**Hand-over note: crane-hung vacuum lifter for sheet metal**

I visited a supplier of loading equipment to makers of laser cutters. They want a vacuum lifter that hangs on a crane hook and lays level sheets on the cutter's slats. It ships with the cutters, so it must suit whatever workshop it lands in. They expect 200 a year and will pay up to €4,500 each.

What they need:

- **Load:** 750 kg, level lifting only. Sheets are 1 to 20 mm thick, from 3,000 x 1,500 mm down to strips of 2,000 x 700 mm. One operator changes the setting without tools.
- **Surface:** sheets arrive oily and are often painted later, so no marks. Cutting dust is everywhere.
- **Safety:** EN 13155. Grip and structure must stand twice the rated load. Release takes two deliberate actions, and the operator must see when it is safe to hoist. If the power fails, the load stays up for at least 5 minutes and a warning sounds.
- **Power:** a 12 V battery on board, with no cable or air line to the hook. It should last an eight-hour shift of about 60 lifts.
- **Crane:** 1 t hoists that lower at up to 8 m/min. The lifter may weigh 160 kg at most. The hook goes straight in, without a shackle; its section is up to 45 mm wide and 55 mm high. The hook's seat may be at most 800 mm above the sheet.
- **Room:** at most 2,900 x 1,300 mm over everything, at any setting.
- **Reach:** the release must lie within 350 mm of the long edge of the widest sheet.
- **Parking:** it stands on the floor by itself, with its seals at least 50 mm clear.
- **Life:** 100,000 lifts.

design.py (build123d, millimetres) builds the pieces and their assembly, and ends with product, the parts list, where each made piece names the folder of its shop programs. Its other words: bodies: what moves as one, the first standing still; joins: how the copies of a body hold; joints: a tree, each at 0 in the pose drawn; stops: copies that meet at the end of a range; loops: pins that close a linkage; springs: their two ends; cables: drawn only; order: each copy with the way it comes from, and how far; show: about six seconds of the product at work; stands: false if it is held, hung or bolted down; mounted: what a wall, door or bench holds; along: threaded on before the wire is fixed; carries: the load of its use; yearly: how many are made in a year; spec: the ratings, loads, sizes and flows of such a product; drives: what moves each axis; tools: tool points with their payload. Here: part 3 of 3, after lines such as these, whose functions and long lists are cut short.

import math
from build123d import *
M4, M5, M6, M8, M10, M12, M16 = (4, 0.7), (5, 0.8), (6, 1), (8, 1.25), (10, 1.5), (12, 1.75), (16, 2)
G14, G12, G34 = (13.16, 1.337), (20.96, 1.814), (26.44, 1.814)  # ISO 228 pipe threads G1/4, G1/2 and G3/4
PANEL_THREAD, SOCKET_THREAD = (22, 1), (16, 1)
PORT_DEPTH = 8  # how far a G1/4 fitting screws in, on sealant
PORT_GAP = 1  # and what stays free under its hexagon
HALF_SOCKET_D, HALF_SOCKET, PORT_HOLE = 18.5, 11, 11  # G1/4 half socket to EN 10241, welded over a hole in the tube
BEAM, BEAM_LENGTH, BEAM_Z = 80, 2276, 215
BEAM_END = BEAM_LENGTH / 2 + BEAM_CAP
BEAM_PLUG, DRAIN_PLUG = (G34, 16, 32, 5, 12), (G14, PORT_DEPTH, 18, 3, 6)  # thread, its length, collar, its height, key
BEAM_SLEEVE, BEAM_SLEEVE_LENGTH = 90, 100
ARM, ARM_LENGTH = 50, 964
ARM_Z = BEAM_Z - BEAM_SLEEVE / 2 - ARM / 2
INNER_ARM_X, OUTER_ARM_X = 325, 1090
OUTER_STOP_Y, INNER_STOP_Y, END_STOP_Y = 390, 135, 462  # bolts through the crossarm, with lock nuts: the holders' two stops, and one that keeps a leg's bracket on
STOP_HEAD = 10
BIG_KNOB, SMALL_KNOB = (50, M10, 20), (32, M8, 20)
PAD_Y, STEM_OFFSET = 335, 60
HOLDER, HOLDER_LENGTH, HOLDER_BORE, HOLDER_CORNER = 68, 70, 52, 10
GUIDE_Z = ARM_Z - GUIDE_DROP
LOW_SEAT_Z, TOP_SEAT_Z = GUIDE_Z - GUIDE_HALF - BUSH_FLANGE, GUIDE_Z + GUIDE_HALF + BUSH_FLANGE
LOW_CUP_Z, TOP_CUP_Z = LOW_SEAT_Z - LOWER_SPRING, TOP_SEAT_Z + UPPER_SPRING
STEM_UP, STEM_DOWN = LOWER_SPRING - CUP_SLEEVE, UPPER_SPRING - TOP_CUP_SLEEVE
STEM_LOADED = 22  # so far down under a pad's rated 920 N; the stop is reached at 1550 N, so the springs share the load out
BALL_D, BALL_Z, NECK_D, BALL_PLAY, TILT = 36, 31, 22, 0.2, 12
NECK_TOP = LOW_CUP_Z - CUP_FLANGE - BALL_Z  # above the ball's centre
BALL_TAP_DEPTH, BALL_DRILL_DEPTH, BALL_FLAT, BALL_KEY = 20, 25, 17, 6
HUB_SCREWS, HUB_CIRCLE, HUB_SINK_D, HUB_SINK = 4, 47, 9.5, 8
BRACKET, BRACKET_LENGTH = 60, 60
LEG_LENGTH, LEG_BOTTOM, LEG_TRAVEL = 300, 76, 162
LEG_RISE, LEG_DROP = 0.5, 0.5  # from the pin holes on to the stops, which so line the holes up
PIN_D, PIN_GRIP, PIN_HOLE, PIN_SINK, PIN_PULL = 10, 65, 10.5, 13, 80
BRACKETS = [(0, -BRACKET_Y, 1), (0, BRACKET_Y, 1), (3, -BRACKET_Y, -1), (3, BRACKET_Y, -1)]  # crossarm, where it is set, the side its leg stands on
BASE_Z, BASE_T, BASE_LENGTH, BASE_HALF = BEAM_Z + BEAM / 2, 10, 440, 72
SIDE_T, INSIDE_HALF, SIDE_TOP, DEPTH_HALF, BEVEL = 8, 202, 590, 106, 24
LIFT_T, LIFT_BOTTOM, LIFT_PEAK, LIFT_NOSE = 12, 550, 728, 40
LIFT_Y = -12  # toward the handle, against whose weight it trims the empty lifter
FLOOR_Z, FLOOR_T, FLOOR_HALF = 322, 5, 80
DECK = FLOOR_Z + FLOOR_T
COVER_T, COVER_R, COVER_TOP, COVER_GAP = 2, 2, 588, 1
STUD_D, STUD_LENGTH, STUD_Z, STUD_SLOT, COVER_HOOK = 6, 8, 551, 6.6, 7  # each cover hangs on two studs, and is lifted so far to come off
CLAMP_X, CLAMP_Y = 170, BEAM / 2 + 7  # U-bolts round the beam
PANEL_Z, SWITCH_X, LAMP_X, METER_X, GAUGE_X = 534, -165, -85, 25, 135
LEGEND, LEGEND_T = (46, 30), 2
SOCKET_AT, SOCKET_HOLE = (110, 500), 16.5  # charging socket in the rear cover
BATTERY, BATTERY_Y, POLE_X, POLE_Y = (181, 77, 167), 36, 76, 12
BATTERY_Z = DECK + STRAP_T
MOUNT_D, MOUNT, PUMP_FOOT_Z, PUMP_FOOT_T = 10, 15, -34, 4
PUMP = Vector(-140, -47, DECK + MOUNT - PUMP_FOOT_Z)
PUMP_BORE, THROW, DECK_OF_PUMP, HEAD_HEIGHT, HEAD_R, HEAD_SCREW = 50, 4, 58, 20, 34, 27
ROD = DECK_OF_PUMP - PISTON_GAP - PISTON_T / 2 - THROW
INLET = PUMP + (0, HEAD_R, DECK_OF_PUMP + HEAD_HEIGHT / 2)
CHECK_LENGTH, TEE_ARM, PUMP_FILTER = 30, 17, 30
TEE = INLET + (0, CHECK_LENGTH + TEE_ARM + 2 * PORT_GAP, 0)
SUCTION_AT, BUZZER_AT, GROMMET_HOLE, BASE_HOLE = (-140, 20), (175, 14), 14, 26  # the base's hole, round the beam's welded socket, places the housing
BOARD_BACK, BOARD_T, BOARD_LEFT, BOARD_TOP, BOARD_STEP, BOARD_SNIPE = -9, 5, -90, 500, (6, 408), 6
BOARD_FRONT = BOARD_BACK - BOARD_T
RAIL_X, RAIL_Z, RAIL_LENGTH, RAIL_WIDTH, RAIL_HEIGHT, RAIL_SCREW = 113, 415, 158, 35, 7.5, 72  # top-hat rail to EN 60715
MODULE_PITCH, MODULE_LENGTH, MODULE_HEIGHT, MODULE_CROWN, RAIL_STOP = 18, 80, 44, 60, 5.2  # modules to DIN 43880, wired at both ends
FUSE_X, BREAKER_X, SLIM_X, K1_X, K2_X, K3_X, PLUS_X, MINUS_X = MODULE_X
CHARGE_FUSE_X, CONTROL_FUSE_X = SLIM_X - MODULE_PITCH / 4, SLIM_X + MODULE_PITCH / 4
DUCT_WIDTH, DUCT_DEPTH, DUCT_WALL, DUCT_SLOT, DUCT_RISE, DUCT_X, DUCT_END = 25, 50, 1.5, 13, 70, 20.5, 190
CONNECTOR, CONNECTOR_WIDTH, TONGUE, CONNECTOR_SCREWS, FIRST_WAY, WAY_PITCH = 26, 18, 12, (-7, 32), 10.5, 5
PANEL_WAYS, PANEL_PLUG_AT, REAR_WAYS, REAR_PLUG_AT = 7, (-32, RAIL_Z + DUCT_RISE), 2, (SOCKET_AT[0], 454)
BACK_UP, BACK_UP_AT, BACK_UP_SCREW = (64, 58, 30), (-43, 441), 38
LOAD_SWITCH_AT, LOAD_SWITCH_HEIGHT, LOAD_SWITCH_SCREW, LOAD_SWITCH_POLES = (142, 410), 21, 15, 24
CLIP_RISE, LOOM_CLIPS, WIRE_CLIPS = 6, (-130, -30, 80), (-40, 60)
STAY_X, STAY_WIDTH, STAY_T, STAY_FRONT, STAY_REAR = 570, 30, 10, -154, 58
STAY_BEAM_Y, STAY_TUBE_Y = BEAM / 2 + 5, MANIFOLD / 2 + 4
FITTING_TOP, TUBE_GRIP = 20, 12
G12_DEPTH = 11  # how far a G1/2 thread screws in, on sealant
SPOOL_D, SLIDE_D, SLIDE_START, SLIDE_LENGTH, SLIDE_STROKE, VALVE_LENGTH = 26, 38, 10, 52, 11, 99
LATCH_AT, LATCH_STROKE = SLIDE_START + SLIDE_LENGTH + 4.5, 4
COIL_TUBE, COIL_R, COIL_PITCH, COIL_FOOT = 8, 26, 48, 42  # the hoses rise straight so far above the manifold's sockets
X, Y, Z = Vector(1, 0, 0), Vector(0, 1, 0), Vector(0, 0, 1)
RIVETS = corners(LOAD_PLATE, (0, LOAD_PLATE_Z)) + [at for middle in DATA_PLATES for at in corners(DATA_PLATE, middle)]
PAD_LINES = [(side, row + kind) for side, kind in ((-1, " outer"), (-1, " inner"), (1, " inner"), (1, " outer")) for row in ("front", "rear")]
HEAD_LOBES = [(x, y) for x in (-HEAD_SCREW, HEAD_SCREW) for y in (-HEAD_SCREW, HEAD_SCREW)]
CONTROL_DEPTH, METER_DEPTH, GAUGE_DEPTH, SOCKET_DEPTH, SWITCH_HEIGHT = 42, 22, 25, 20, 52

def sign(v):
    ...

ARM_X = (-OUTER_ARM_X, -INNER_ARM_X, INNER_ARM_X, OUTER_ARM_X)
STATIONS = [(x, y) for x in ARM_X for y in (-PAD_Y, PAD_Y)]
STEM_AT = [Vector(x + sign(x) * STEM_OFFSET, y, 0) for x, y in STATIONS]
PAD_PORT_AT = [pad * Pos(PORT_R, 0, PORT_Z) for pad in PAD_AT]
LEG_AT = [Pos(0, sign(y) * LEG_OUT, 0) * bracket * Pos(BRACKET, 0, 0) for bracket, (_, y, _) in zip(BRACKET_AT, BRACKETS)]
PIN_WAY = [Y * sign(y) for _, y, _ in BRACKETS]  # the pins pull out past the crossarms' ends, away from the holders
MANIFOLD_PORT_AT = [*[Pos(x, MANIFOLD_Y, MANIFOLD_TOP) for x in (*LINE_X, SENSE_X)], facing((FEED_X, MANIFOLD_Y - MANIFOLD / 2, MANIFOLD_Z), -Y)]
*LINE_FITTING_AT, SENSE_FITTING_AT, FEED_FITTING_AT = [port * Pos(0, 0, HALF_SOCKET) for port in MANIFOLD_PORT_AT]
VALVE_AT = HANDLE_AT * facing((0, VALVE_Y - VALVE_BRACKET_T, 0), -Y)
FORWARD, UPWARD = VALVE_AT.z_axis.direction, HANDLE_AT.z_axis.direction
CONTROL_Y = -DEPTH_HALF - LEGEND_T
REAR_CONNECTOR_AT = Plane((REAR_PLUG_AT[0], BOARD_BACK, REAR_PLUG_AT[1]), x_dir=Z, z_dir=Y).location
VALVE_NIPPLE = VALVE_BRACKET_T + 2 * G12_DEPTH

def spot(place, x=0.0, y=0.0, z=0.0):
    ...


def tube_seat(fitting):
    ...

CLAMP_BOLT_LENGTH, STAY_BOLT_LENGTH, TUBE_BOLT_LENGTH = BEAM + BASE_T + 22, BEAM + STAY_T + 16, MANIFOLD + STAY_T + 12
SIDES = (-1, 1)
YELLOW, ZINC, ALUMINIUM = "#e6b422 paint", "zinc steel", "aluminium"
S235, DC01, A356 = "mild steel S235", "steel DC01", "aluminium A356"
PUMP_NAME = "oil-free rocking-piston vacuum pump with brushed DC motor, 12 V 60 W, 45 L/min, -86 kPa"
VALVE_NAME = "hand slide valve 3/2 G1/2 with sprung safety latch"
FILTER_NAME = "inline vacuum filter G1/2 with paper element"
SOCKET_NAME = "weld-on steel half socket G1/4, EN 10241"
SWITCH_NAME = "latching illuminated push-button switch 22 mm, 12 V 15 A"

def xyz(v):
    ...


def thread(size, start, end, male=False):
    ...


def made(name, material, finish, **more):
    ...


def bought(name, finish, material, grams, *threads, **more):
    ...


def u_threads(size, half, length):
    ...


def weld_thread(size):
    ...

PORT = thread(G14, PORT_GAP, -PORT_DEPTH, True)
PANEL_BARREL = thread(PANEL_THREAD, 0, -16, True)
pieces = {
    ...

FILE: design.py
    **made("Ball head", "steel C45", ZINC, threads=[thread(M16, NECK_TOP, NECK_TOP - BALL_TAP_DEPTH)]), **made("Swivel cap", "steel C45", ZINC),
    **made("Pad base", A356, ALUMINIUM), **made("Pad seal", "rubber NBR", "black rubber"),
    **made("Bracket sleeve", S235, YELLOW), **made("Leg sleeve", S235, YELLOW), **made("Leg", S235, ZINC),
    **made("Base plate", S235, YELLOW), **made("Side plate", S235, YELLOW), **made("Lifting plate", S235, YELLOW), **made("Floor", S235, YELLOW),
    **made("Front cover", DC01, YELLOW), **made("Rear cover", DC01, YELLOW), **made("Cheek", S235, YELLOW), **made("Cover lug", S235, YELLOW),
    **made("Load plate", "aluminium 5052-H32", ALUMINIUM), **made("Data plate", "aluminium 5052-H32", ALUMINIUM), **made("Battery strap", DC01, ZINC), **made("Battery tray", DC01, ZINC),
    **made("Manifold", S235, YELLOW), **made("Manifold cap", S235, YELLOW), **made("Manifold bracket", S235, YELLOW),
    **made("Handle", S235, YELLOW), **made("Handle plate", S235, YELLOW), **made("Valve bracket", S235, YELLOW), **made("Pendant tray", DC01, YELLOW),
    **made("Pad mat", "rubber NBR", "black rubber"), **made("Mounting plate", S235, YELLOW), **made("Top cup", "free-cutting steel 11SMnPb30", ZINC),

    "End screw": {"bought": "ISO4762 M12x16", "finish": ZINC}, "Stop screw": {"bought": "ISO4762 M6x60"}, "Hub screw": {"bought": "ISO4762 M5x25"}, "Cover screw": {"bought": "ISO4762 M6x16", "finish": ZINC},
    "Strap screw": {"bought": "ISO4762 M5x10"}, "Screw M4": {"bought": "ISO4762 M4x8"}, "Head screw": {"bought": "ISO4762 M4x30"}, "Handle bolt": {"bought": "ISO4017 M8x16"},
    "Stem nut": {"bought": "ISO4032 M16", "finish": ZINC}, "Nut M12": {"bought": "ISO7040 M12"}, "Nut M8": {"bought": "ISO7040 M8"}, "Nut M6": {"bought": "ISO7040 M6"},
    "Washer M12": {"bought": "ISO7089 M12"}, "Washer M8": {"bought": "ISO7089 M8"}, "Washer M6": {"bought": "ISO7089 M6"}, "Stop nut": {"bought": "ISO7040 M6"},
    "Plate rivet": {"bought": "RIVET 3x2.8", "finish": ALUMINIUM},
    "End washer": bought("large washer DIN 440 13.5 x 44 x 4", ZINC, S235, 43),
    "Beam plug": bought("hexagon socket screw plug G3/4 with captive NBR sealing ring", "blackened steel", "steel", 88, thread(G34, 0, -BEAM_PLUG[1], True)),
    "Drain plug": bought("hexagon socket screw plug G1/4 with captive NBR sealing ring", "brass", "brass", 14, thread(G14, 0, -DRAIN_PLUG[1], True)),
    "Sleeve nut": bought("hexagon weld nut DIN 929 M10", ZINC, S235, 10, weld_thread(M10)),
    "Bracket nut": bought("hexagon weld nut DIN 929 M8", YELLOW, S235, 5, weld_thread(M8)),
    "Cover nut": bought("hexagon weld nut DIN 929 M6", YELLOW, S235, 3, weld_thread(M6)),
    "Cover stud": bought("plain weld stud ISO 13918 6 x 8", YELLOW, S235, 2),
    "Beam socket": bought(SOCKET_NAME, ZINC, S235, 12, thread(G14, 0, HALF_SOCKET)), "Manifold socket": bought(SOCKET_NAME, YELLOW, S235, 12, thread(G14, 0, HALF_SOCKET)),
    "Housing U-bolt": bought("square U-bolt M12 for 80 mm tube, grade 8.8", ZINC, "steel", 280, *u_threads(M12, CLAMP_Y, CLAMP_BOLT_LENGTH)),
    "Bracket U-bolt": bought("square U-bolt M8 for 80 mm tube", ZINC, "steel", 115, *u_threads(M8, STAY_BEAM_Y, STAY_BOLT_LENGTH)),
    "Manifold U-bolt": bought("square U-bolt M6 for 30 mm tube", ZINC, "steel", 30, *u_threads(M6, STAY_TUBE_Y, TUBE_BOLT_LENGTH)),
    "Beam knob": bought("star knob DIN 6336, 50 mm, steel screw M10 x 20", "black plastic", "steel", 55, thread(M10, BIG_KNOB[2], 0, True)),
    "Arm knob": bought("star knob, 32 mm, steel screw M8 x 20", "black plastic", "steel", 22, thread(M8, SMALL_KNOB[2], 0, True)),
    "Tube plug": bought("ribbed plug for square tube 50 x 4", "black plastic", "TPE", 24),
    "Handle plug": bought("ribbed plug for round tube 30 x 2.5", "#e6b422 plastic", "TPE", 5),
    "Leg pin": bought("self-locking ball-lock pin 10 x 65", "stainless steel", "stainless steel 304", 61),
    "Grommet": bought("rubber grommet for a 14 mm hole", "black rubber", "rubber NBR", 1),
    "Pump mount": bought("rubber vibration mount 10 x 15, 40 Shore A, M4 male and female", "black rubber", "rubber NR", 4, thread(M4, 0, -6, True), thread(M4, MOUNT, MOUNT - 6)),

    "Tube fitting": bought("push-in fitting G1/4 to tube 8", "nickel", "brass", 18, PORT),
    "Feed fitting": bought("push-in fitting G1/4 to tube 12", "nickel", "brass", 28, PORT),
    "Feed elbow": bought("swivelling push-in elbow G1/2 to tube 12", "nickel", "brass", 60, thread(G12, PORT_GAP, -G12_DEPTH, True)),
    "Slide valve": bought(VALVE_NAME, "nickel", "brass", 290, thread(G12, 0, G12_DEPTH + 2), thread(G12, VALVE_LENGTH, VALVE_LENGTH - G12_DEPTH - 2)),
    "Valve nipple": bought("running nipple G1/2 x 32", "brass", "brass", 42, thread(G12, 0, VALVE_NIPPLE, True)),
    "Valve sleeve": bought(VALVE_NAME, "#1f86c4 paint", "aluminium", 65), "Valve latch": bought(VALVE_NAME, "stainless steel", "stainless steel 304", 2),
    "Filter": bought(FILTER_NAME, "black paint", "steel", 380, thread(G12, 0, 14)), "Filter lid": bought(FILTER_NAME, "black paint", "steel", 150), "Filter element": bought(FILTER_NAME, "white", "paper", 50),
    "Check valve": bought("vacuum check valve G1/4, NBR seat", "brass", "brass", 45, PORT, thread(G14, PORT_GAP + CHECK_LENGTH, CHECK_LENGTH - PORT_DEPTH)),
    "Tee": bought("branch tee G1/4", "brass", "brass", 50, PORT, *[thread(G14, (0, s * TEE_ARM, PORT_GAP + TEE_ARM), (0, s * (TEE_ARM - PORT_DEPTH - 1), PORT_GAP + TEE_ARM)) for s in SIDES]),
    "Pump filter": bought("in-line vacuum filter G1/4 with hydrophobic membrane", "white plastic", "PP", 14, PORT, thread(G14, PORT_GAP + PUMP_FILTER, PUMP_FILTER - PORT_DEPTH)),
    "Silencer": bought("sintered exhaust silencer G1/4", "bronze", "bronze", 16, PORT),
    "Reservoir hose": bought("wire-reinforced polyurethane vacuum hose 19 x 16", "#d8d4cc plastic", "TPU", 110, flexible=True),
    "Feed hose": bought("polyurethane hose 12 x 9", "black plastic", "TPU", 35, flexible=True),
    "Suction tube": bought("polyurethane hose 8 x 6", "black plastic", "TPU", 5, flexible=True),
    "Sensing tube": bought("polyurethane hose 8 x 6, sensing line", "black plastic", "TPU", 8, flexible=True),
    "Gauge tube": bought("polyurethane hose 8 x 6, gauge line", "black plastic", "TPU", 10, flexible=True),
    "Hose clamp": bought("worm-drive hose clamp 16-25", "stainless steel", "stainless steel 304", 12),

    "Pump body": bought(PUMP_NAME, ALUMINIUM, "aluminium", 620, *[thread(M4, (x, y, DECK_OF_PUMP), (x, y, DECK_OF_PUMP - 12)) for x, y in HEAD_LOBES]),
    "Pump motor": bought(PUMP_NAME, ZINC, "steel", 800), "Pump rotor": bought(PUMP_NAME, "copper", "steel", 620), "Pump piston": bought(PUMP_NAME, ALUMINIUM, "aluminium", 70),
    "Pump bearing": bought(PUMP_NAME, "steel", "steel", 12),
    "Pump head": bought(PUMP_NAME, "black paint", "aluminium", 190, *[thread(G14, way * HEAD_R + Z * HEAD_HEIGHT / 2, way * (HEAD_R - PORT_DEPTH - 1) + Z * HEAD_HEIGHT / 2) for way in (X, Y)]),
    "Battery": bought("sealed lead-acid battery 12 V 20 Ah", "black plastic", "ABS", 5900),
    "Battery cushion": bought("self-adhesive EPDM sponge strip 25 x 12", "black rubber", "foam", 7), "Battery liner": bought("self-adhesive EPDM sponge strip 12 x 3", "black rubber", "foam", 1),
    "Pole cover": bought("rubber cover for a battery pole", "black rubber", "rubber EPDM", 2),
    "Main switch": bought(SWITCH_NAME, "black plastic", "PA6", 30, PANEL_BARREL), "Switch button": bought(SWITCH_NAME, "#b4d22c plastic", "PC", 3),
    "Lamp": bought("green LED pilot lamp 22 mm, 12 V 0.3 W", "#35e05a plastic", "PC", 20, PANEL_BARREL),
    "Buzzer": bought("panel buzzer 22 mm, 12 V 0.3 W, 85 dB", "red plastic", "PC", 20, PANEL_BARREL),
    "Legend holder": bought("legend holder 46 x 30 for a 22 mm control", "black plastic", "ABS", 2),
    "Panel nut": bought("panel nut M22 x 1", "black plastic", "PA6", 2, thread(PANEL_THREAD, 0, 5)),
    "Battery meter": bought("snap-in panel battery meter 48 x 29, 12 V 0.2 W", "#4a1412 plastic", "ABS", 20),
    "Digital vacuum switch": bought("snap-in digital vacuum switch 0 to -101 kPa, 12 V, NPN output 125 mA", "#8b8c88 plastic", "ABS", 65),
    "Pump vacuum switch": bought("adjustable vacuum switch G1/4, 12 V 2 A, closes at -68 kPa, opens at -75 kPa", "brass", "brass", 90, PORT),
    "Charging socket": bought("two-pole charging socket 16 mm with female contacts, 12 V 5 A", "nickel", "zinc", 12, thread(SOCKET_THREAD, 0, -10, True)),
    "Socket nut": bought("panel nut M16 x 1", "nickel", "brass", 3, thread(SOCKET_THREAD, 0, 3)),
    "DIN rail": bought("top-hat rail EN 60715 35 x 7.5", ZINC, "steel", 45),
    "Fuse holder": bought("clip-on rail fuse holder with fuse 10 x 38, 15 A", "white plastic", "PA6", 60),
    "Charging fuse holder": bought("clip-on rail fuse holder with fuse 5 x 20, 4 A", "grey plastic", "PA6", 25),

    "Control fuse holder": bought("clip-on rail fuse holder with fuse 5 x 20, 2 A", "grey plastic", "PA6", 25),
    "Pump breaker": bought("clip-on rail thermal circuit breaker 7 A, reset by hand", "white plastic", "PA6", 70),
    "Rail stop": bought("clip-on rail end bracket 5.2 mm", "grey plastic", "PA6", 5),
    "Relay": bought("clip-on rail relay with two changeovers 16 A, 12 V coil with free-wheel diode", "#2f5fa8 plastic", "PA6", 75),
    "Voltage relay": bought("clip-on rail undervoltage relay 12 V with two changeovers 5 A, drops out after 2 s under 11 V", "white plastic", "PA6", 70),
    "Terminal block": bought("clip-on rail distribution terminal block, 10 ways, 24 A", "grey plastic", "PA6", 55),
    "Load switch": bought("diaphragm vacuum switch G1/4, 12 V 2 A, closes beyond -2 kPa, bears full vacuum", "black plastic", "PA6", 45, thread(G14, LOAD_SWITCH_HEIGHT, LOAD_SWITCH_HEIGHT - PORT_DEPTH - 1)),
    "Back-up battery": bought("lidded battery holder with eight alkaline AA cells, 12 V 2.5 Ah, and a 1 A fuse", "black plastic", "ABS", 225),
    "Panel socket": bought("keyed connector, 7 ways, 16 A, socket with screw foot", "green plastic", "PA6", 25), "Panel plug": bought("keyed connector, 7 ways, 16 A, plug", "green plastic", "PA6", 20),
    "Rear socket": bought("keyed connector, 2 ways, 16 A, socket with screw foot", "green plastic", "PA6", 12), "Rear plug": bought("keyed connector, 2 ways, 16 A, plug", "green plastic", "PA6", 8),
    "Wire duct": bought("self-adhesive slotted wiring duct 25 x 50 with lid", "grey plastic", "PVC", 105),
    "Loom clip": bought("self-adhesive flat cable clip 40 mm", "white plastic", "PA6", 4), "Wire clip": bought("self-adhesive cable clip 12 mm", "white plastic", "PA6", 1),
}

# ---------------------------------------------------------------- how it moves and goes together

bodies, joins, joints, stops, springs, order = {"frame": ["Beam-1"]}, [], [], [], [], []
LOOSE, KNOB_TURNS = 360, {M10: 9, M8: 13}  # one turn frees a clamp knob; so many take it out


def copies(name, *numbers):
    return [f"{name}-{n}" for n in numbers]


def put(names, way=None, travel=0, **more):
    return {"put": [names] if isinstance(names, str) else names, **({"from": xyz(way), "travel": travel} if way else {}), **more}


def stop_bolts(*numbers):
    return copies("Stop screw", *numbers) + copies("Stop nut", *numbers)


def put_stops(way, *numbers):
    return [put(copies("Stop screw", *numbers), way, ARM + 15), put(copies("Stop nut", *numbers), -way, 15)]


def joint(name, kind, on, at, axis, span, members, **more):
    """A joint, and the body of the same name that it moves."""
    bodies[name] = members
    joints.append({"name": name, "type": kind, "on": on, "moves": name, "at": xyz(at), "axis": xyz(axis), **({"range": span} if span else {}), **more})


def clamped_slide(name, on, at, axis, span, members, ends, knob, knob_thread, knob_way, track):
    """A sleeve on a tube, held by a knob whose tip presses on the tube. Tightened, the knob takes up the play and the far wall bears; the sleeve is drawn centred"""
    joint(name, "slide", on, at, axis, span, members, holds_by=[knob, track], after={f"{name} knob": LOOSE})
    joint(f"{name} knob", "screw", name, at, knob_way, [0, 360 * KNOB_TURNS[knob_thread]], [knob], pitch=knob_thread[1], comes_out=True)
    stops.extend({"joint": name, "at": end, "between": pair} for end, pair in zip(span, ends))


# The crossarms slide on the beam.
for a, x in enumerate(ARM_X, 1):
    side, end, outer = sign(x), 1 + (x > 0), abs(x) == OUTER_ARM_X
    members = [f"Crossarm-{a}", f"Beam sleeve-{a}", f"Sleeve nut-{a}", *copies("Tube plug", 2 * a - 1, 2 * a), *stop_bolts(2 * a - 1, 2 * a, 2 * a + 7, 2 * a + 8)]
    if outer:
        members += stop_bolts(2 * end + 23, 2 * end + 24)
        span = [STAY_X + (STAY_WIDTH + BEAM_SLEEVE_LENGTH) / 2 - OUTER_ARM_X, BEAM_END - BEAM_SLEEVE_LENGTH / 2 - OUTER_ARM_X]
        ends = [[f"Beam sleeve-{a}", f"Manifold bracket-{end}"], [f"Beam sleeve-{a}", f"End washer-{end}"]]
    else:
        span = [(BASE_LENGTH + BEAM_SLEEVE_LENGTH) / 2 - INNER_ARM_X, STAY_X - (STAY_WIDTH + BEAM_SLEEVE_LENGTH) / 2 - INNER_ARM_X]
        ends = [[f"Beam sleeve-{a}", "Base plate-1"], [f"Beam sleeve-{a}", f"Manifold bracket-{end}"]]
    clamped_slide(f"crossarm {a}", "frame", (x, 0, BEAM_Z), X * side, span, members, ends, f"Beam knob-{a}", M10, -Y, "Beam-1")
    joins += [[f"Beam sleeve-{a}", f"Crossarm-{a}", "weld"], [f"Sleeve nut-{a}", f"Beam sleeve-{a}", "weld"], *[[name, f"Crossarm-{a}", "press"] for name in copies("Tube plug", 2 * a - 1, 2 * a)]]

# Each pad: its holder slides on the crossarm, its stem between two springs, and the pad rocks on the stem's ball.
LEG_BESIDE = {1: 1, 2: 2, 7: 3, 8: 4}  # holder: the leg bracket that shares its half of the crossarm
for k, ((x, y), p) in enumerate(zip(STATIONS, STEM_AT), 1):
    arm, holder_copy = (k + 1) // 2, f"Pad holder-{k}"
    low_bush, top_bush = copies("Guide bush", k, k + 8)
    low_cup, top_cup = f"Spring cup-{k}", f"Top cup-{k}"
    screws = copies("Hub screw", *range(HUB_SCREWS * (k - 1) + 1, HUB_SCREWS * k + 1))
    clamped_slide(f"holder {k}", f"crossarm {arm}", (x, y, ARM_Z), Y * sign(y), [INNER_STOP_Y + (STOP_HEAD + HOLDER_LENGTH) / 2 - PAD_Y, OUTER_STOP_Y - (STOP_HEAD + HOLDER_LENGTH) / 2 - PAD_Y],
                  [holder_copy, low_bush, top_bush, f"Lower spring-{k}", f"Upper spring-{k}"], [[holder_copy, f"Stop screw-{k + 8}"], [holder_copy, f"Stop screw-{k}"]], f"Arm knob-{k}", M8, X * -sign(x), f"Crossarm-{arm}")
    joint(f"stem {k}", "slide", f"holder {k}", p + Z * GUIDE_Z, Z, [-STEM_DOWN, STEM_UP], [f"Stem-{k}", low_cup, top_cup, f"Ball head-{k}", *copies("Stem nut", k, k + 8)],
          holds_by="load")  # drawn set down on the sheet: the two springs differ by this pad's share of the lifter's weight
    joint(f"pad {k}", "ball", f"stem {k}", p + Z * BALL_Z, Z, [-TILT, TILT], [f"Pad base-{k}", f"Pad seal-{k}", f"Pad mat-{k}", f"Swivel cap-{k}", f"Tube fitting-{k}", *screws], holds_by="load")
    stops += [{"joint": f"stem {k}", "at": -STEM_DOWN, "between": [top_cup, top_bush]}, {"joint": f"stem {k}", "at": STEM_UP, "between": [low_cup, low_bush]}]
    springs += [{"copy": f"Lower spring-{k}", "from": [f"stem {k}", xyz(p + Z * LOW_CUP_Z)], "to": [f"holder {k}", xyz(p + Z * LOW_SEAT_Z)]},
                {"copy": f"Upper spring-{k}", "from": [f"holder {k}", xyz(p + Z * TOP_SEAT_Z)], "to": [f"stem {k}", xyz(p + Z * TOP_CUP_Z)]}]
    joins += [[low_bush, holder_copy, "press"], [top_bush, holder_copy, "press"], [f"Pad mat-{k}", f"Pad base-{k}", "glue"],
              [f"Pad seal-{k}", f"Pad base-{k}", "snap"]]  # the seal is stretched over the rim and squeezed in its groove
    order += [{"group": f"holder {k}", "steps": [put(holder_copy), put(low_bush, -Z, 30), put(top_bush, Z, 30)]},
              {"group": f"pad {k}", "steps": [put(f"Pad base-{k}"), put(f"Pad mat-{k}", -Z, 10), put(f"Pad seal-{k}", -Z, 20), put(f"Tube fitting-{k}", Z, 20)]},
              {"group": f"pad unit {k}", "steps": [
                  put(f"Ball head-{k}"), put(f"Swivel cap-{k}", Z, 40), put(low_cup, Z, 20),
                  put(f"Stem-{k}", Z, 80),  # between two keys the ball head is tightened on it to 20 N m, on thread-locking compound, and then greased
                  put(f"@pad {k}", -Z, 20), put(screws, Z, 40),  # on thread-locking compound
                  put(f"Lower spring-{k}", Z, 250), put(f"@holder {k}", Z, 200), put(f"Upper spring-{k}", Z, 155), put(top_cup, Z, 120),
                  put(f"Stem nut-{k}", Z, 50), put(f"Stem nut-{k + 8}", Z, 35)]}]  # the first nut starts with a push of 55 N on the cup, and is run down against the stem's key

# The parking legs. Their brackets stay at the crossarms' ends, each between two stops, and the knob takes up the play.
BRACKET_REACH = (STOP_HEAD + BRACKET_LENGTH) / 2  # from a stop's axis to the middle of the bracket that meets it
for k, ((arm, y, side), place, way) in enumerate(zip(BRACKETS, LEG_AT, PIN_WAY), 1):
    sleeve, guide, neighbour = f"Bracket sleeve-{k}", f"Leg sleeve-{k}", 2 * arm + 1 + (y > 0)
    plugs, screws = copies("Tube plug", k + 8, k + 12), stop_bolts(k + 16, k + 20)
    clamped_slide(f"bracket {k}", f"crossarm {arm + 1}", (ARM_X[arm], y, ARM_Z), way, [OUTER_STOP_Y + BRACKET_REACH - abs(y), END_STOP_Y - BRACKET_REACH - abs(y)], [sleeve, guide, f"Bracket nut-{k}"],
                  [[sleeve, f"Stop screw-{neighbour}"], [sleeve, f"Stop screw-{k + 24}"]], f"Arm knob-{k + 8}", M8, X * -side, f"Crossarm-{arm + 1}")
    joint(f"pin {k}", "slide", f"bracket {k}", place.position, way, [0, PIN_PULL], [f"Leg pin-{k}"], comes_out=True)  # its locking balls keep it in until its button is pressed
    joint(f"leg {k}", "slide", f"bracket {k}", place.position, Z, [-LEG_TRAVEL - LEG_DROP, LEG_RISE], [f"Leg-{k}", *plugs, *screws], holds_by=[f"Leg pin-{k}", f"Leg-{k}"], after={f"pin {k}": PIN_PULL})
    stops += [{"joint": f"leg {k}", "at": LEG_RISE, "between": [screws[0], guide]}, {"joint": f"leg {k}", "at": -LEG_TRAVEL - LEG_DROP, "between": [screws[1], guide]}]
    joins += [[guide, sleeve, "weld"], [f"Bracket nut-{k}", sleeve, "weld"], *[[name, f"Leg-{k}", "press"] for name in plugs]]
    order.append({"group": f"leg unit {k}", "steps": [put(sleeve), put(guide, X * side, 20), put(f"Bracket nut-{k}", X * -side, 20), put(f"Leg-{k}", Z, 110), put(f"Leg pin-{k}", way, PIN_PULL),
                                                      *put_stops(X * side, k + 16, k + 20), put(plugs[0], -Z, 20), put(plugs[1], Z, 20)]})

for a, x in enumerate(ARM_X, 1):
    steps = [put(f"Crossarm-{a}"), put(f"Beam sleeve-{a}", Z, 20), put(f"Sleeve nut-{a}", -Y, 20)]
    for k, way in ((2 * a - 1, -Y), (2 * a, Y)):
        steps += [*put_stops(X * sign(x), k + 8), put(f"@pad unit {k}", way, 200), put(f"Arm knob-{k}", X * -sign(x), 25), *put_stops(Z, k)]
        if k in LEG_BESIDE:
            steps += [put(f"@leg unit {LEG_BESIDE[k]}", way, 110), put(f"Arm knob-{LEG_BESIDE[k] + 8}", X * sign(x), 25), *put_stops(Z, LEG_BESIDE[k] + 24)]
        steps.append(put(f"Tube plug-{k}", way, 20))
    order.append({"group": f"crossarm {a}", "steps": steps})

# Slide valve, main switch and pump.
joint("latch", "slide", "frame", spot(VALVE_AT, z=LATCH_AT), -UPWARD, [0, LATCH_STROKE], ["Valve latch-1"], holds_by=["Valve latch-1", "Slide valve-1"])
joint("release", "slide", "frame", VALVE_AT.position, FORWARD, [0, SLIDE_STROKE], ["Valve sleeve-1"], holds_by=["Valve sleeve-1", "Slide valve-1"], after={"latch": LATCH_STROKE})
joint("main switch", "slide", "frame", (SWITCH_X, CONTROL_Y, PANEL_Z), Y, [0, 2], ["Switch button-1"], holds_by=["Switch button-1", "Main switch-1"])
joint("pump", "hinge", "frame", PUMP, X, None, ["Pump rotor-1"])
joint("piston", "hinge", "pump", PUMP + Z * THROW, X, None, ["Pump piston-1"])
stops += [{"joint": "release", "at": end, "between": ["Valve sleeve-1", "Slide valve-1"]} for end in (0, SLIDE_STROKE)]

RAIL_MODULES = ["Fuse holder-1", "Pump breaker-1", "Charging fuse holder-1", "Control fuse holder-1", *copies("Relay", 1, 2), "Voltage relay-1", *copies("Terminal block", 1, 2), *copies("Rail stop", 1, 2)]
MANIFOLD_SOCKETS = copies("Manifold socket", *range(1, len(MANIFOLD_PORT_AT) + 1))
COVER_NUT_ON = ["Cheek-1", "Cheek-1", "Cover lug-1", "Cover lug-3", "Cheek-2", "Cheek-2", "Cover lug-2", "Cover lug-4"]

# Welds are MAG fillets, airtight on beam and manifold, and stitched on the covers; the weld nuts are projection-welded, and the studs shot on through a template.
joins += [
    *[[name, "Beam-1", "weld"] for name in (*copies("Beam cap", 1, 2), "Hose nipple-1", *copies("Beam socket", 1, 2))],
    *[[name, side, "weld"] for side in copies("Side plate", 1, 2) for name in ("Base plate-1", "Floor-1", "Lifting plate-1")],
    *[["Mounting plate-1", name, "weld"] for name in ("Floor-1", "Side plate-2")], *[[f"Cover stud-{n}", f"Side plate-{(n + 1) // 2}", "weld"] for n in range(1, 5)],
    *[[name, "Front cover-1", "weld"] for name in copies("Cheek", 1, 2)], *[[name, "Rear cover-1", "weld"] for name in copies("Cover lug", 1, 2, 3, 4)],
    *[[f"Cover nut-{n}", name, "weld"] for n, name in enumerate(COVER_NUT_ON, 1)],
    *[[name, "Manifold-1", "weld"] for name in (*copies("Manifold cap", 1, 2), *MANIFOLD_SOCKETS)],
    *[[name, "Handle-1", "weld"] for name in (*copies("Handle plate", 1, 2), "Valve bracket-1", "Pendant tray-1")],
    *[[name, "Handle-1", "press"] for name in copies("Handle plug", 1, 2)],
    *[[name, "Front cover-1", "glue"] for name in copies("Loom clip", 1, 2, 3)], *[[name, "Lifting plate-1", "glue"] for name in copies("Wire clip", 1, 2)], ["Wire duct-1", "Mounting plate-1", "glue"],
    ["Panel plug-1", "Panel socket-1", "snap"], ["Rear plug-1", "Rear socket-1", "snap"],
    *[[name, "Front cover-1", "snap"] for name in ("Battery meter-1", "Digital vacuum switch-1")], *[[name, "Floor-1", "snap"] for name in copies("Grommet", 1, 2)],
    *[[name, "DIN rail-1", "snap"] for name in RAIL_MODULES],
    *[[name, "Battery strap-1", "glue"] for name in ("Battery cushion-1", *copies("Battery liner", 1, 2))], *[[name, "Battery tray-1", "glue"] for name in copies("Battery liner", 3, 4)],
    *[[name, "Battery-1", "press"] for name in copies("Pole cover", 1, 2)],
    # In a push-in fitting a toothed collet holds the tube and an O-ring seals it
    ["Suction tube-1", "Tube fitting-10", "press"], ["Suction tube-1", "Tube fitting-11", "press"], ["Sensing tube-1", "Tube fitting-9", "press"], ["Sensing tube-1", "Tube fitting-12", "press"],
    ["Gauge tube-1", "Tube fitting-13", "press"], ["Gauge tube-1", "Digital vacuum switch-1", "press"],
    ["Feed hose-1", "Feed elbow-1", "press"], ["Feed hose-1", "Feed fitting-1", "press"],
    # The clear hose is stretched over its two barbs, and clamped.
    ["Reservoir hose-1", "Filter-1", "press"], ["Reservoir hose-1", "Hose nipple-1", "press"], *[[name, "Reservoir hose-1", "clamp"] for name in copies("Hose clamp", 1, 2)],
]

# The screws of the pump's feet, the battery strap, the beam's ends, the covers and the handle go in on thread-locking compound.
order += [
    {"group": "strap", "steps": [put("Battery strap-1"), put("Battery cushion-1", -Z, 20), put("Battery liner-1", X, 10), put("Battery liner-2", -X, 10)]},
    {"group": "battery tray", "steps": [put("Battery tray-1"), put("Battery liner-3", Y, 10), put("Battery liner-4", -Y, 10)]},
    {"group": "slide valve", "steps": [put(["Slide valve-1", "Valve sleeve-1", "Valve latch-1"]), put("Valve nipple-1", -FORWARD, 20)]},
    {"group": "pump", "steps": [  # it comes with its head screwed on
        put(["Pump body-1", "Pump motor-1", *copies("Pump bearing", 1, 2), "Pump rotor-1", "Pump piston-1", "Pump head-1"]), put(copies("Head screw", 1, 2, 3, 4), Z, 35),
        put("Silencer-1", X, 15), put("Check valve-1", Y, 15), put("Tee-1", Y, 15), put("Pump vacuum switch-1", Z, 15), put("Pump filter-1", -Z, 15), put("Tube fitting-11", -Z, 15)]},
    {"group": "load switch", "steps": [put("Load switch-1"), put("Tee-2", Y, 15), put("Tube fitting-12", -Z, 15), put("Tube fitting-13", Z, 15)]},
    {"group": "housing", "steps": [
        put("Base plate-1"), put("Side plate-1", Z, 20), put("Lifting plate-1", X, 20), put("Side plate-2", X, 20), put("Floor-1", -Y, 190), put("Mounting plate-1", -Y, 100),
        put(copies("Cover stud", 1, 2), X, 10), put(copies("Cover stud", 3, 4), -X, 10),
        put(copies("Grommet", 1, 2), Z, 15), put("Buzzer-1", path=[[0, 0, -44], [0, 100, 0]]), put("Panel nut-3", Z, 45)]},
    {"group": "front cover", "steps": [
        put("Front cover-1"), put(copies("Cheek", 1, 2), Y, 70), put(copies("Cover nut", 1, 2), X, 10), put(copies("Cover nut", 5, 6), -X, 10),
        put(["Load plate-1", *copies("Data plate", 1, 2, 3)], -Y, 10), put(copies("Plate rivet", *range(1, len(RIVETS) + 1)), -Y, 10),
        put(copies("Legend holder", 1, 2), -Y, 10), put(["Main switch-1", "Switch button-1"], -Y, 50),
        put(["Lamp-1", "Battery meter-1", "Digital vacuum switch-1"], -Y, 60), put(copies("Panel nut", 1, 2), Y, 50), put(copies("Loom clip", 1, 2, 3), -Z, 10)]},
    {"group": "rear cover", "steps": [
        put("Rear cover-1"), put(copies("Cover lug", 1, 2, 3, 4), -Y, 70), put(copies("Cover nut", 3, 4), X, 10), put(copies("Cover nut", 7, 8), -X, 10), put("Charging socket-1", Y, 30), put("Socket nut-1", -Y, 30)]},
    {"group": "manifold", "steps": [
        put("Manifold-1"), put("Manifold cap-1", -X, 10), put("Manifold cap-2", X, 10), put(MANIFOLD_SOCKETS[:-1], Z, 10), put(MANIFOLD_SOCKETS[-1], -Y, 10),
        put(copies("Tube fitting", 9, *range(14, 22)), Z, 15), put("Feed fitting-1", -Y, 15)]},
    {"group": "handle", "steps": [
        put("Handle-1"), put("Handle plate-1", X, 20), put("Handle plate-2", -X, 20), put("Valve bracket-1", X, 20), put("Pendant tray-1", X, 20), put(copies("Handle plug", 1, 2), -FORWARD, 20),
        put("@slide valve", FORWARD, 30), put(["Filter-1", "Filter element-1", "Filter lid-1"], -FORWARD, 30), put("Feed elbow-1", FORWARD, 20)]},
    put("Beam-1"), put("Beam cap-1", -X, 20), put("Beam cap-2", X, 20), put("Hose nipple-1", -Y, 20), put("Beam socket-1", Z, 10), put("Beam socket-2", -Z, 10),
    put("Beam plug-1", -X, 20), put("Beam plug-2", X, 20), put("Drain plug-1", -Z, 15), put("Tube fitting-10", Z, 15),
    put("@housing", Z, 40), put(copies("Housing U-bolt", 1, 2), -Z, 130), put(copies("Washer M12", 1, 2, 3, 4), Z, 90),
    put(copies("Nut M12", 1, 2, 3, 4), Z, 90),  # tightened crosswise to 30 N m through the floor, while the housing is still empty
    put("Back-up battery-1", -Y, 90), put(copies("Screw M4", 7, 8), -Y, 15), put(copies("Pump mount", 1, 2, 3, 4), Z, 15), put("@pump", -Y, 180), put(copies("Screw M4", 1, 2, 3, 4), Z, 15),
    put("DIN rail-1", -Y, 90), put(copies("Screw M4", 5, 6), -Y, 15), put("Panel socket-1", -Y, 90), put(copies("Screw M4", 9, 10), -Y, 15),
    *[put(name, -Y, 90) for name in RAIL_MODULES], put("Wire duct-1", -Y, 90), put(copies("Wire clip", 1, 2), -Z, 10),
    put("@load switch", Y, 120), put(copies("Screw M4", 11, 12), Y, 15), put("Rear socket-1", Y, 120), put(copies("Screw M4", 13, 14), Y, 15),
    put("@battery tray", Y, 100), put("Battery-1", path=[[0, 0, 20], [0, 120, 0]]), put("@strap", Z, 270), put(copies("Strap screw", 1, 2), Z, 15), put(copies("Pole cover", 1, 2), Z, 12),
    put("Suction tube-1", in_place="threaded"),  # the hoses are cut straight, bent by hand and pushed home
    put("@crossarm 2", -X, 1000), put("@crossarm 3", X, 1000), put(copies("Beam knob", 2, 3), -Y, 25),
    put(copies("Bracket U-bolt", 1, 2), Z, 110), put(copies("Manifold bracket", 1, 2), -Z, 30), put(copies("Washer M8", 1, 2, 3, 4), -Z, 20), put(copies("Nut M8", 1, 2, 3, 4), -Z, 20),
    put("@crossarm 1", -X, 250), put("@crossarm 4", X, 250), put(copies("Beam knob", 1, 4), -Y, 25),
    put("End washer-1", -X, 10), put("End screw-1", -X, 25), put("End washer-2", X, 10), put("End screw-2", X, 25),
    put("@manifold", -Y, 60), put(copies("Manifold U-bolt", 1, 2), Z, 60), put(copies("Washer M6", 1, 2, 3, 4), -Z, 20), put(copies("Nut M6", 1, 2, 3, 4), -Z, 20),
    put("Sensing tube-1", in_place="threaded"),
    put("Panel plug-1", -X, 15), put("@front cover", path=[[0, 0, COVER_HOOK], [0, -120, 0]]),  # each cover comes wired to its plug, which goes in while the cover stands off on its loop
    put("Gauge tube-1", in_place="threaded"), put("Rear plug-1", -Z, 15), put("@rear cover", path=[[0, 0, COVER_HOOK], [0, 120, 0]]),
    put(copies("Cover screw", 1, 2, 3, 4), -X, 25), put(copies("Cover screw", 5, 6, 7, 8), X, 25),
    put("@handle", Z, 320), put(copies("Washer M8", 5, 6), -X, 10), put(copies("Handle bolt", 1, 2), -X, 25), put(copies("Washer M8", 7, 8), X, 10), put(copies("Handle bolt", 3, 4), X, 25),
    put("Hose clamp-1", -UPWARD, 25), put("Hose clamp-2", -Y, 25), put(["Feed hose-1", "Reservoir hose-1"], in_place="threaded"),
]

# ---------------------------------------------------------------- coiled hoses and wiring

# The line that each coil winds round, on the right-hand side; the left is its mirror image.
COIL_LINES = {
    "front inner": [(294, -137, 296), (345, -186, 286), (425, -236, 220), (438, -238, 125), (447, -274, 86), (455, -318, 74)],
    "front outer": [(430, -129, 296), (500, -165, 304), (600, -185, 298), (740, -230, 240), (880, -282, 160), (985, -322, 92), (1052, -334, 80)],
    "rear inner": [(477, -100, 297), (480, -30, 309), (486, 70, 298), (482, 190, 225), (464, 300, 135)],
    "rear outer": [(671, -102, 297), (715, -40, 307), (785, 50, 296), (860, 160, 225), (935, 260, 135), (995, 318, 88), (1053, 333, 79)],
}


def coiled_hose(k):
    """A polyurethane spiral hose 8 x 5 from the manifold to its pad. It leaves each fitting straight and opens out into the coil. Its bore is left undrawn"""
    side, line = PAD_LINES[k - 1]
    start, end = spot(LINE_FITTING_AT[k - 1], z=COIL_FOOT), spot(PAD_PORT_AT[k - 1], z=FITTING_TOP)
    spine = Edge.make_spline([start, *[Vector(side * x, y, z) for x, y, z in COIL_LINES[line]], end], [Z, -Z], scale=False)
    steps, lead, ramp = round(spine.length / 2), 25, 105
    length, across, angle, points, angles = spine.length, X, 0, [], []
    for i in range(steps + 1):
        s = i * length / steps
        along = spine % (i / steps)
        across = (across - along * across.dot(along)).normalized()
        part = min(max((min(s, length - s) - lead) / ramp, 0), 1)
        opening = part * part * (3 - 2 * part)
        angle += math.tau * length / steps / COIL_PITCH * (0.1 + 0.9 * opening ** 3)
        points.append(spine @ (i / steps) + (across * math.cos(angle) + along.cross(across) * math.sin(angle)) * COIL_R * opening)
        angles.append(angle)
    through, last = [["frame", xyz(tube_seat(LINE_FITTING_AT[k - 1])), xyz(Z)], ["frame", xyz(start), xyz(Z)]], 0
    for i in range(1, steps - 4):
        if angles[i] - angles[last] > math.tau / 6:
            through.append(["frame" if i < steps / 2 else f"holder {k}", xyz(points[i]), xyz((points[i + 1] - points[i - 1]).normalized())])
            last = i
    return {"d": COIL_TUBE, "finish": "black rubber", "through": [*through, [f"pad {k}", xyz(end), xyz(-Z)], [f"pad {k}", xyz(end - Z * TUBE_GRIP), xyz(-Z)]]}


def wire(d, colour, *points):
    """A wire along straight runs, bent at four diameters."""
    points = [Vector(p) for p in points]
    through = [[points[0], points[1] - points[0]]]
    for a, b, c in zip(points, points[1:], points[2:]):
        way_in, way_out = (b - a).normalized(), (c - b).normalized()
        reach = min(4 * d * math.tan(math.radians(way_in.get_angle(way_out) / 2)), 0.48 * (b - a).length, 0.48 * (c - b).length)
        through += [[b - way_in * reach, way_in], [b + way_out * reach, way_out]]
    through.append([points[-1], points[-1] - points[-2]])
    return {"d": d, "finish": f"{colour} plastic", "through": [["frame", xyz(p), xyz(way.normalized())] for p, way in through]}


def lane(k):
    """The wires lie in seven layers before the mounting plate, one for each way of the panel's connector."""
    return BOARD_FRONT - FIRST_WAY - k * WAY_PITCH


def to_duct(x, k, end):
    """From a terminal in a module's upper or lower end into the duct."""
    return [Vector(x, lane(k), RAIL_Z + end * rise) for rise in (MODULE_LENGTH / 2, DUCT_RISE)]


def link(a, b, k, end):
    return *to_duct(a, k, end), *reversed(to_duct(b, k, end))


def to_left(x, k, end, goal):
    """From a module along the duct, and out of the riser to a terminal at that x and z."""
    riser = [(DUCT_X, lane(k), RAIL_Z - DUCT_RISE), (DUCT_X, lane(k), goal[1])] if end == BOTTOM else []
    return *to_duct(x, k, end), *riser, (goal[0], lane(k), goal[1])


def from_behind(start, z, x, k, *via):
    """Up from a terminal, over the mounting plate at z, and down through the duct into a module."""
    return start, *[(*p, z) for p in ((start.X, start.Y), *via, (x, lane(k)))], to_duct(x, k, TOP)[0]


def on_panel(x, z, depth):
    return Vector(x, depth - DEPTH_HALF, PANEL_Z + z)


def to_panel(k, end):
    """From the plug round the loop that lets the cover come off, along the cover's top, and into the back of an instrument."""
    x, z = PANEL_PLUG_AT
    return *[(px, lane(k), pz) for px, pz in ((x - CONNECTOR, z), (LOOP_X, z), (LOOP_X, LOOM_Z), (end.X, LOOM_Z), (end.X, end.Z))], end


def panel_link(start, end):
    y = max(start.Y, end.Y) + 15
    return start, (start.X, y, start.Z), (end.X, y, end.Z), end


def to_rear_cover(way, inset):
    """From the plug down round its loop, and up to the charging socket."""
    start, low, y, z = spot(REAR_CONNECTOR_AT, -CONNECTOR, 0, FIRST_WAY + way * WAY_PITCH), DECK + 28 + inset, DEPTH_HALF - SOCKET_DEPTH, SOCKET_AT[1] - 3 + inset
    return start, *[(start.X, py, pz) for py, pz in ((start.Y, low), (y - 22 - inset, low), (y - 22 - inset, z), (y, z))]


TOP, BOTTOM = 1, -1
LOOP_X, LOOM_Z, CLIP_Z, CONTROL_BACK = -188, COVER_TOP - COVER_T - CLIP_RISE, LIFT_BOTTOM - CLIP_RISE, CONTROL_DEPTH - LEGEND_T
POLE_MINUS, POLE_PLUS = (Vector(s * POLE_X, POLE_Y, BATTERY_Z + BATTERY[2] + 4) for s in SIDES)
PANEL_POLES, MOTOR_POLES = (PANEL_PLUG_AT[0] + CONNECTOR, PANEL_PLUG_AT[1]), (PUMP.X + 122, PUMP.Z + 19)
BACK_UP_MINUS, BACK_UP_PLUS = (BACK_UP_AT[0] + BACK_UP[0] / 2, RAIL_Z + 16), Vector(BACK_UP_AT[0] - 26, BOARD_FRONT - 5, BACK_UP_AT[1] + BACK_UP[1] / 2)
SWITCH_POLES = [TEE + (dx, 0, TEE_ARM + SWITCH_HEIGHT) for dx in (-5, 5)]
LOAD_POLES = [Vector(LOAD_SWITCH_AT[0] + dx, BOARD_BACK + 5, LOAD_SWITCH_AT[1] + LOAD_SWITCH_POLES) for dx in (-5, 5)]
BUZZER_POLES = [Vector(BUZZER_AT[0] - 3, BUZZER_AT[1] + dy, FLOOR_Z + CONTROL_DEPTH) for dy in (6, -6)]
CHARGE_POLES = [spot(REAR_CONNECTOR_AT, CONNECTOR, 0, FIRST_WAY + way * WAY_PITCH) for way in range(REAR_WAYS)]
POWER, SIGNAL = 3, 2  # over the insulation of 1.5 and 0.5 mm2

# Main rail: battery 12 V 20 Ah -> fuse 15 A -> main switch, in 1.5 mm2. The charging socket joins ahead of the switch, through a 4 A fuse of its own.
# Pump branch: thermal breaker 7 A -> contact 11-14 of K1 (Relay-1) -> motor, 6 A and 14 A at the start; a stall trips the breaker, and leaves the rest alive.
# Control branch, 0.3 A: fuse 2 A -> plus block (Terminal block-1), in 0.5 mm2. All returns end on the minus block (Terminal block-2).
#   The pump vacuum switch reads the reservoir and feeds K1's coil. The battery meter and the voltage relay K3 lie across the blocks.
#   While the supply is over 11 V, K3 feeds the digital vacuum switch (14-11) and the coil of K2 (21-24; Relay-2).
#   The digital switch reads the manifold: beyond -60 kPa it pulls K2 in, whose contact 21-24 lights the lamp (safe to hoist).
# Alarm rail, 0.1 A: back-up battery 12 V -> its fuse 1 A -> load switch, which is closed only while the pads have some vacuum -> 11-12 of K2 -> buzzer.
#   So the buzzer is silent with the pads vented, proves itself at every grip, and sounds under load on low vacuum, a flat battery, a blown fuse or the switch off.
#   Through 12-11 of K3 the same rail then keeps the digital switch showing the vacuum.
# There is no stop button: the main switch cuts the pump, and the check valve keeps the vacuum.
# Each wire ends in a ferrule, a ring lug or a push-on receptacle, which is left undrawn
cables = [
    *[coiled_hose(k) for k in range(1, 9)],
    # Main rail and charging
    wire(POWER, "red", *from_behind(POLE_PLUS, 522, FUSE_X, 0)),
    wire(POWER, "black", *from_behind(POLE_MINUS, CLIP_Z, MINUS_X + 4, 1, (WIRE_CLIPS[0] - 14, LIFT_Y + 2.6), (MINUS_X + 4, LIFT_Y + 2.6))),
    wire(POWER, "red", *to_left(FUSE_X - 4, 0, BOTTOM, PANEL_POLES)),
    wire(POWER, "red", *to_panel(0, on_panel(SWITCH_X - 3, 3, CONTROL_BACK))),
    wire(POWER, "red", *to_panel(1, on_panel(SWITCH_X + 3, 3, CONTROL_BACK))),
    wire(POWER, "red", *to_left(BREAKER_X, 1, TOP, PANEL_POLES)),
    wire(POWER, "red", *link(BREAKER_X, CONTROL_FUSE_X, 2, TOP)),
    wire(POWER, "red", *link(FUSE_X + 4, CHARGE_FUSE_X, 5, BOTTOM)),
    wire(POWER, "red", *from_behind(CHARGE_POLES[0], 517, CHARGE_FUSE_X, 0)),
    wire(POWER, "black", *from_behind(CHARGE_POLES[1], 525, MINUS_X, 2)),
    wire(POWER, "red", *to_rear_cover(0, 0)),
    wire(POWER, "black", *to_rear_cover(1, 6)),
    # Pump branch
    wire(POWER, "red", *link(BREAKER_X, K1_X, 0, BOTTOM)),
    wire(POWER, "red", *to_left(K1_X, 3, BOTTOM, MOTOR_POLES)),
    wire(POWER, "black", *to_left(MINUS_X, 6, BOTTOM, MOTOR_POLES)),
    # Control branch: K1's coil
    wire(SIGNAL, "red", *link(CONTROL_FUSE_X, PLUS_X, 5, BOTTOM)),
    wire(SIGNAL, "red", *from_behind(SWITCH_POLES[1], CLIP_Z, PLUS_X - 4, 2, (SWITCH_POLES[1].X, LIFT_Y - 0.6), (PLUS_X - 4, LIFT_Y - 0.6))),
    wire(SIGNAL, "blue", *from_behind(SWITCH_POLES[0], CLIP_Z, K1_X, 1, (SWITCH_POLES[0].X, LIFT_Y - 3.2), (K1_X, LIFT_Y - 3.2))),
    wire(SIGNAL, "black", *link(K1_X, MINUS_X, 0, TOP)),
    # K3: A1, A2, 14, 21, and 24 to K2's coil
    wire(SIGNAL, "red", *link(PLUS_X, K3_X, 2, BOTTOM)),
    wire(SIGNAL, "black", *link(K3_X, MINUS_X, 4, TOP)),
    wire(SIGNAL, "red", *link(PLUS_X, K3_X, 1, TOP)),
    wire(SIGNAL, "red", *link(PLUS_X, K3_X, 4, BOTTOM)),
    wire(SIGNAL, "blue", *link(K3_X, K2_X, 0, BOTTOM)),
    # Digital vacuum switch: supply, output, and the return that meter, lamp and the main switch's light share
    wire(SIGNAL, "red", *to_left(K3_X, 5, TOP, PANEL_POLES)),
    wire(SIGNAL, "red", *to_panel(5, on_panel(GAUGE_X + 12, 12, GAUGE_DEPTH))),
    wire(SIGNAL, "blue", *to_left(K2_X, 4, BOTTOM, PANEL_POLES)),
    wire(SIGNAL, "blue", *to_panel(4, on_panel(GAUGE_X, 12, GAUGE_DEPTH))),
    wire(SIGNAL, "black", *to_left(MINUS_X, 3, TOP, PANEL_POLES)),
    wire(SIGNAL, "black", *to_panel(3, on_panel(GAUGE_X - 12, 12, GAUGE_DEPTH))),
    wire(SIGNAL, "black", *panel_link(on_panel(GAUGE_X - 12, -6, GAUGE_DEPTH), on_panel(METER_X + 8, -6, METER_DEPTH))),
    wire(SIGNAL, "black", *panel_link(on_panel(METER_X + 4, -6, METER_DEPTH), on_panel(LAMP_X + 2, -6, CONTROL_BACK))),
    wire(SIGNAL, "black", *panel_link(on_panel(LAMP_X - 2, -6, CONTROL_BACK), on_panel(SWITCH_X, -6, CONTROL_BACK))),
    # Meter and lamp
    wire(SIGNAL, "red", *to_left(PLUS_X, 6, TOP, PANEL_POLES)),
    wire(SIGNAL, "red", *to_panel(6, on_panel(METER_X - 8, 4, METER_DEPTH))),
    wire(SIGNAL, "red", *link(PLUS_X, K2_X, 3, BOTTOM)),
    wire(SIGNAL, "blue", *to_left(K2_X, 2, BOTTOM, PANEL_POLES)),
    wire(SIGNAL, "blue", *to_panel(2, on_panel(LAMP_X, 4, CONTROL_BACK))),
    # Alarm rail
    wire(SIGNAL, "orange", BACK_UP_PLUS, *[(x, y, BOARD_TOP + 8) for x, y in ((BACK_UP_PLUS.X, BACK_UP_PLUS.Y), (BACK_UP_PLUS.X, LOAD_POLES[0].Y), (LOAD_POLES[0].X, LOAD_POLES[0].Y))], LOAD_POLES[0]),
    wire(SIGNAL, "black", *to_left(MINUS_X, 1, BOTTOM, BACK_UP_MINUS)),
    wire(SIGNAL, "orange", *from_behind(LOAD_POLES[1], 513, K2_X, 1)),
    wire(SIGNAL, "orange", *link(K2_X, K3_X, 2, TOP)),
    wire(SIGNAL, "orange", *from_behind(BUZZER_POLES[0], 519, K2_X, 4)),
    wire(SIGNAL, "black", *from_behind(BUZZER_POLES[1], 510, MINUS_X - 4, 5)),
]

# ---------------------------------------------------------------- the product

PAYLOAD = 750
PADS, LEGS = range(1, 9), range(1, 5)


def every(name, numbers, value):
    return {name.format(n): value for n in numbers}


def knobs(value):
    return {**every("crossarm {} knob", range(1, 5), value), **every("holder {} knob", PADS, value)}


product = {
    "name": "Vacuum sheet lifter, eight pads, 750 kg",
    "yearly": 200,
    "pieces": pieces, "bodies": bodies, "joins": joins, "joints": joints, "stops": stops, "springs": springs, "cables": cables, "order": order,
    "loops": [{"type": "slot", "between": ["frame", "piston"], "at": xyz(PUMP + Z * (THROW + ROD)), "axis": xyz(X), "along": xyz(Z)}],
    "drives": [{"joint": "pump", "by": ["Pump motor-1", "Pump rotor-1"], "rated": 0.19, "peak": 0.45, "speed": 18000}],
    "tools": [{"on": f"Pad base-{k}", "at": xyz(p), "payload_kg": PAYLOAD / len(PADS)} for k, p in zip(PADS, STEM_AT)],
    "carries": [{"on": copies("Pad base", *PADS), "newtons": round(9.81 * PAYLOAD)}],
    "stands": False, "mounted": ["Lifting plate-1"],  # it hangs and swings on the crane's hook, or is parked on its four legs
    "show": [
        {"move": {**knobs(LOOSE), "latch": LATCH_STROKE, "main switch": 2}, "seconds": 0.4},
        {"move": {**every("crossarm {}", (1, 4), -150), **every("crossarm {}", (2, 3), -45), **every("holder {}", PADS, -90), "release": SLIDE_STROKE}, "seconds": 1},  # set for a small sheet
        {"move": {**every("crossarm {}", range(1, 5), 0), **every("holder {}", PADS, 0)}, "seconds": 1},  # and for a large one
        {"move": {**knobs(0), **every("stem {}", PADS, STEM_UP)}, "seconds": 0.6},  # set down on it
        {"move": {"release": 0}, "seconds": 0.3},
        {"move": {"latch": 0, "pump": 1080}, "light": True, "seconds": 0.7},  # grip
        {"move": every("stem {}", PADS, -STEM_LOADED), "seconds": 0.8},  # hoist
        {"move": {**every("pad {}.tilt", (1, 3, 5, 7), 6), **every("pad {}.tilt", (2, 4, 6, 8), -6)}, "seconds": 0.4},  # the sheet sags
        {"move": {**every("pad {}.tilt", PADS, 0), **every("stem {}", PADS, 0), "latch": LATCH_STROKE}, "seconds": 0.6},  # lay it down
        {"move": {"release": SLIDE_STROKE, **every("pin {}", LEGS, PIN_PULL)}, "light": False, "seconds": 0.4},
        {"move": every("leg {}", LEGS, -LEG_TRAVEL), "seconds": 0.7},  # park
        {"move": every("pin {}", LEGS, 0), "seconds": 0.3},
    ],
    "spec": {
        "grams": 143000,
        "size": [2530, None, 720], "volts": 12, "watts": 62,
        "flows": [{"of": "air", "bar": -0.8, "in": xyz(spot(LINE_FITTING_AT[4], z=FITTING_TOP - 2)), "out": xyz(INLET - Y * 14), "open": {"release": 0}, "shut": {"release": SLIDE_STROKE}, "bore": 5}],
    },
}
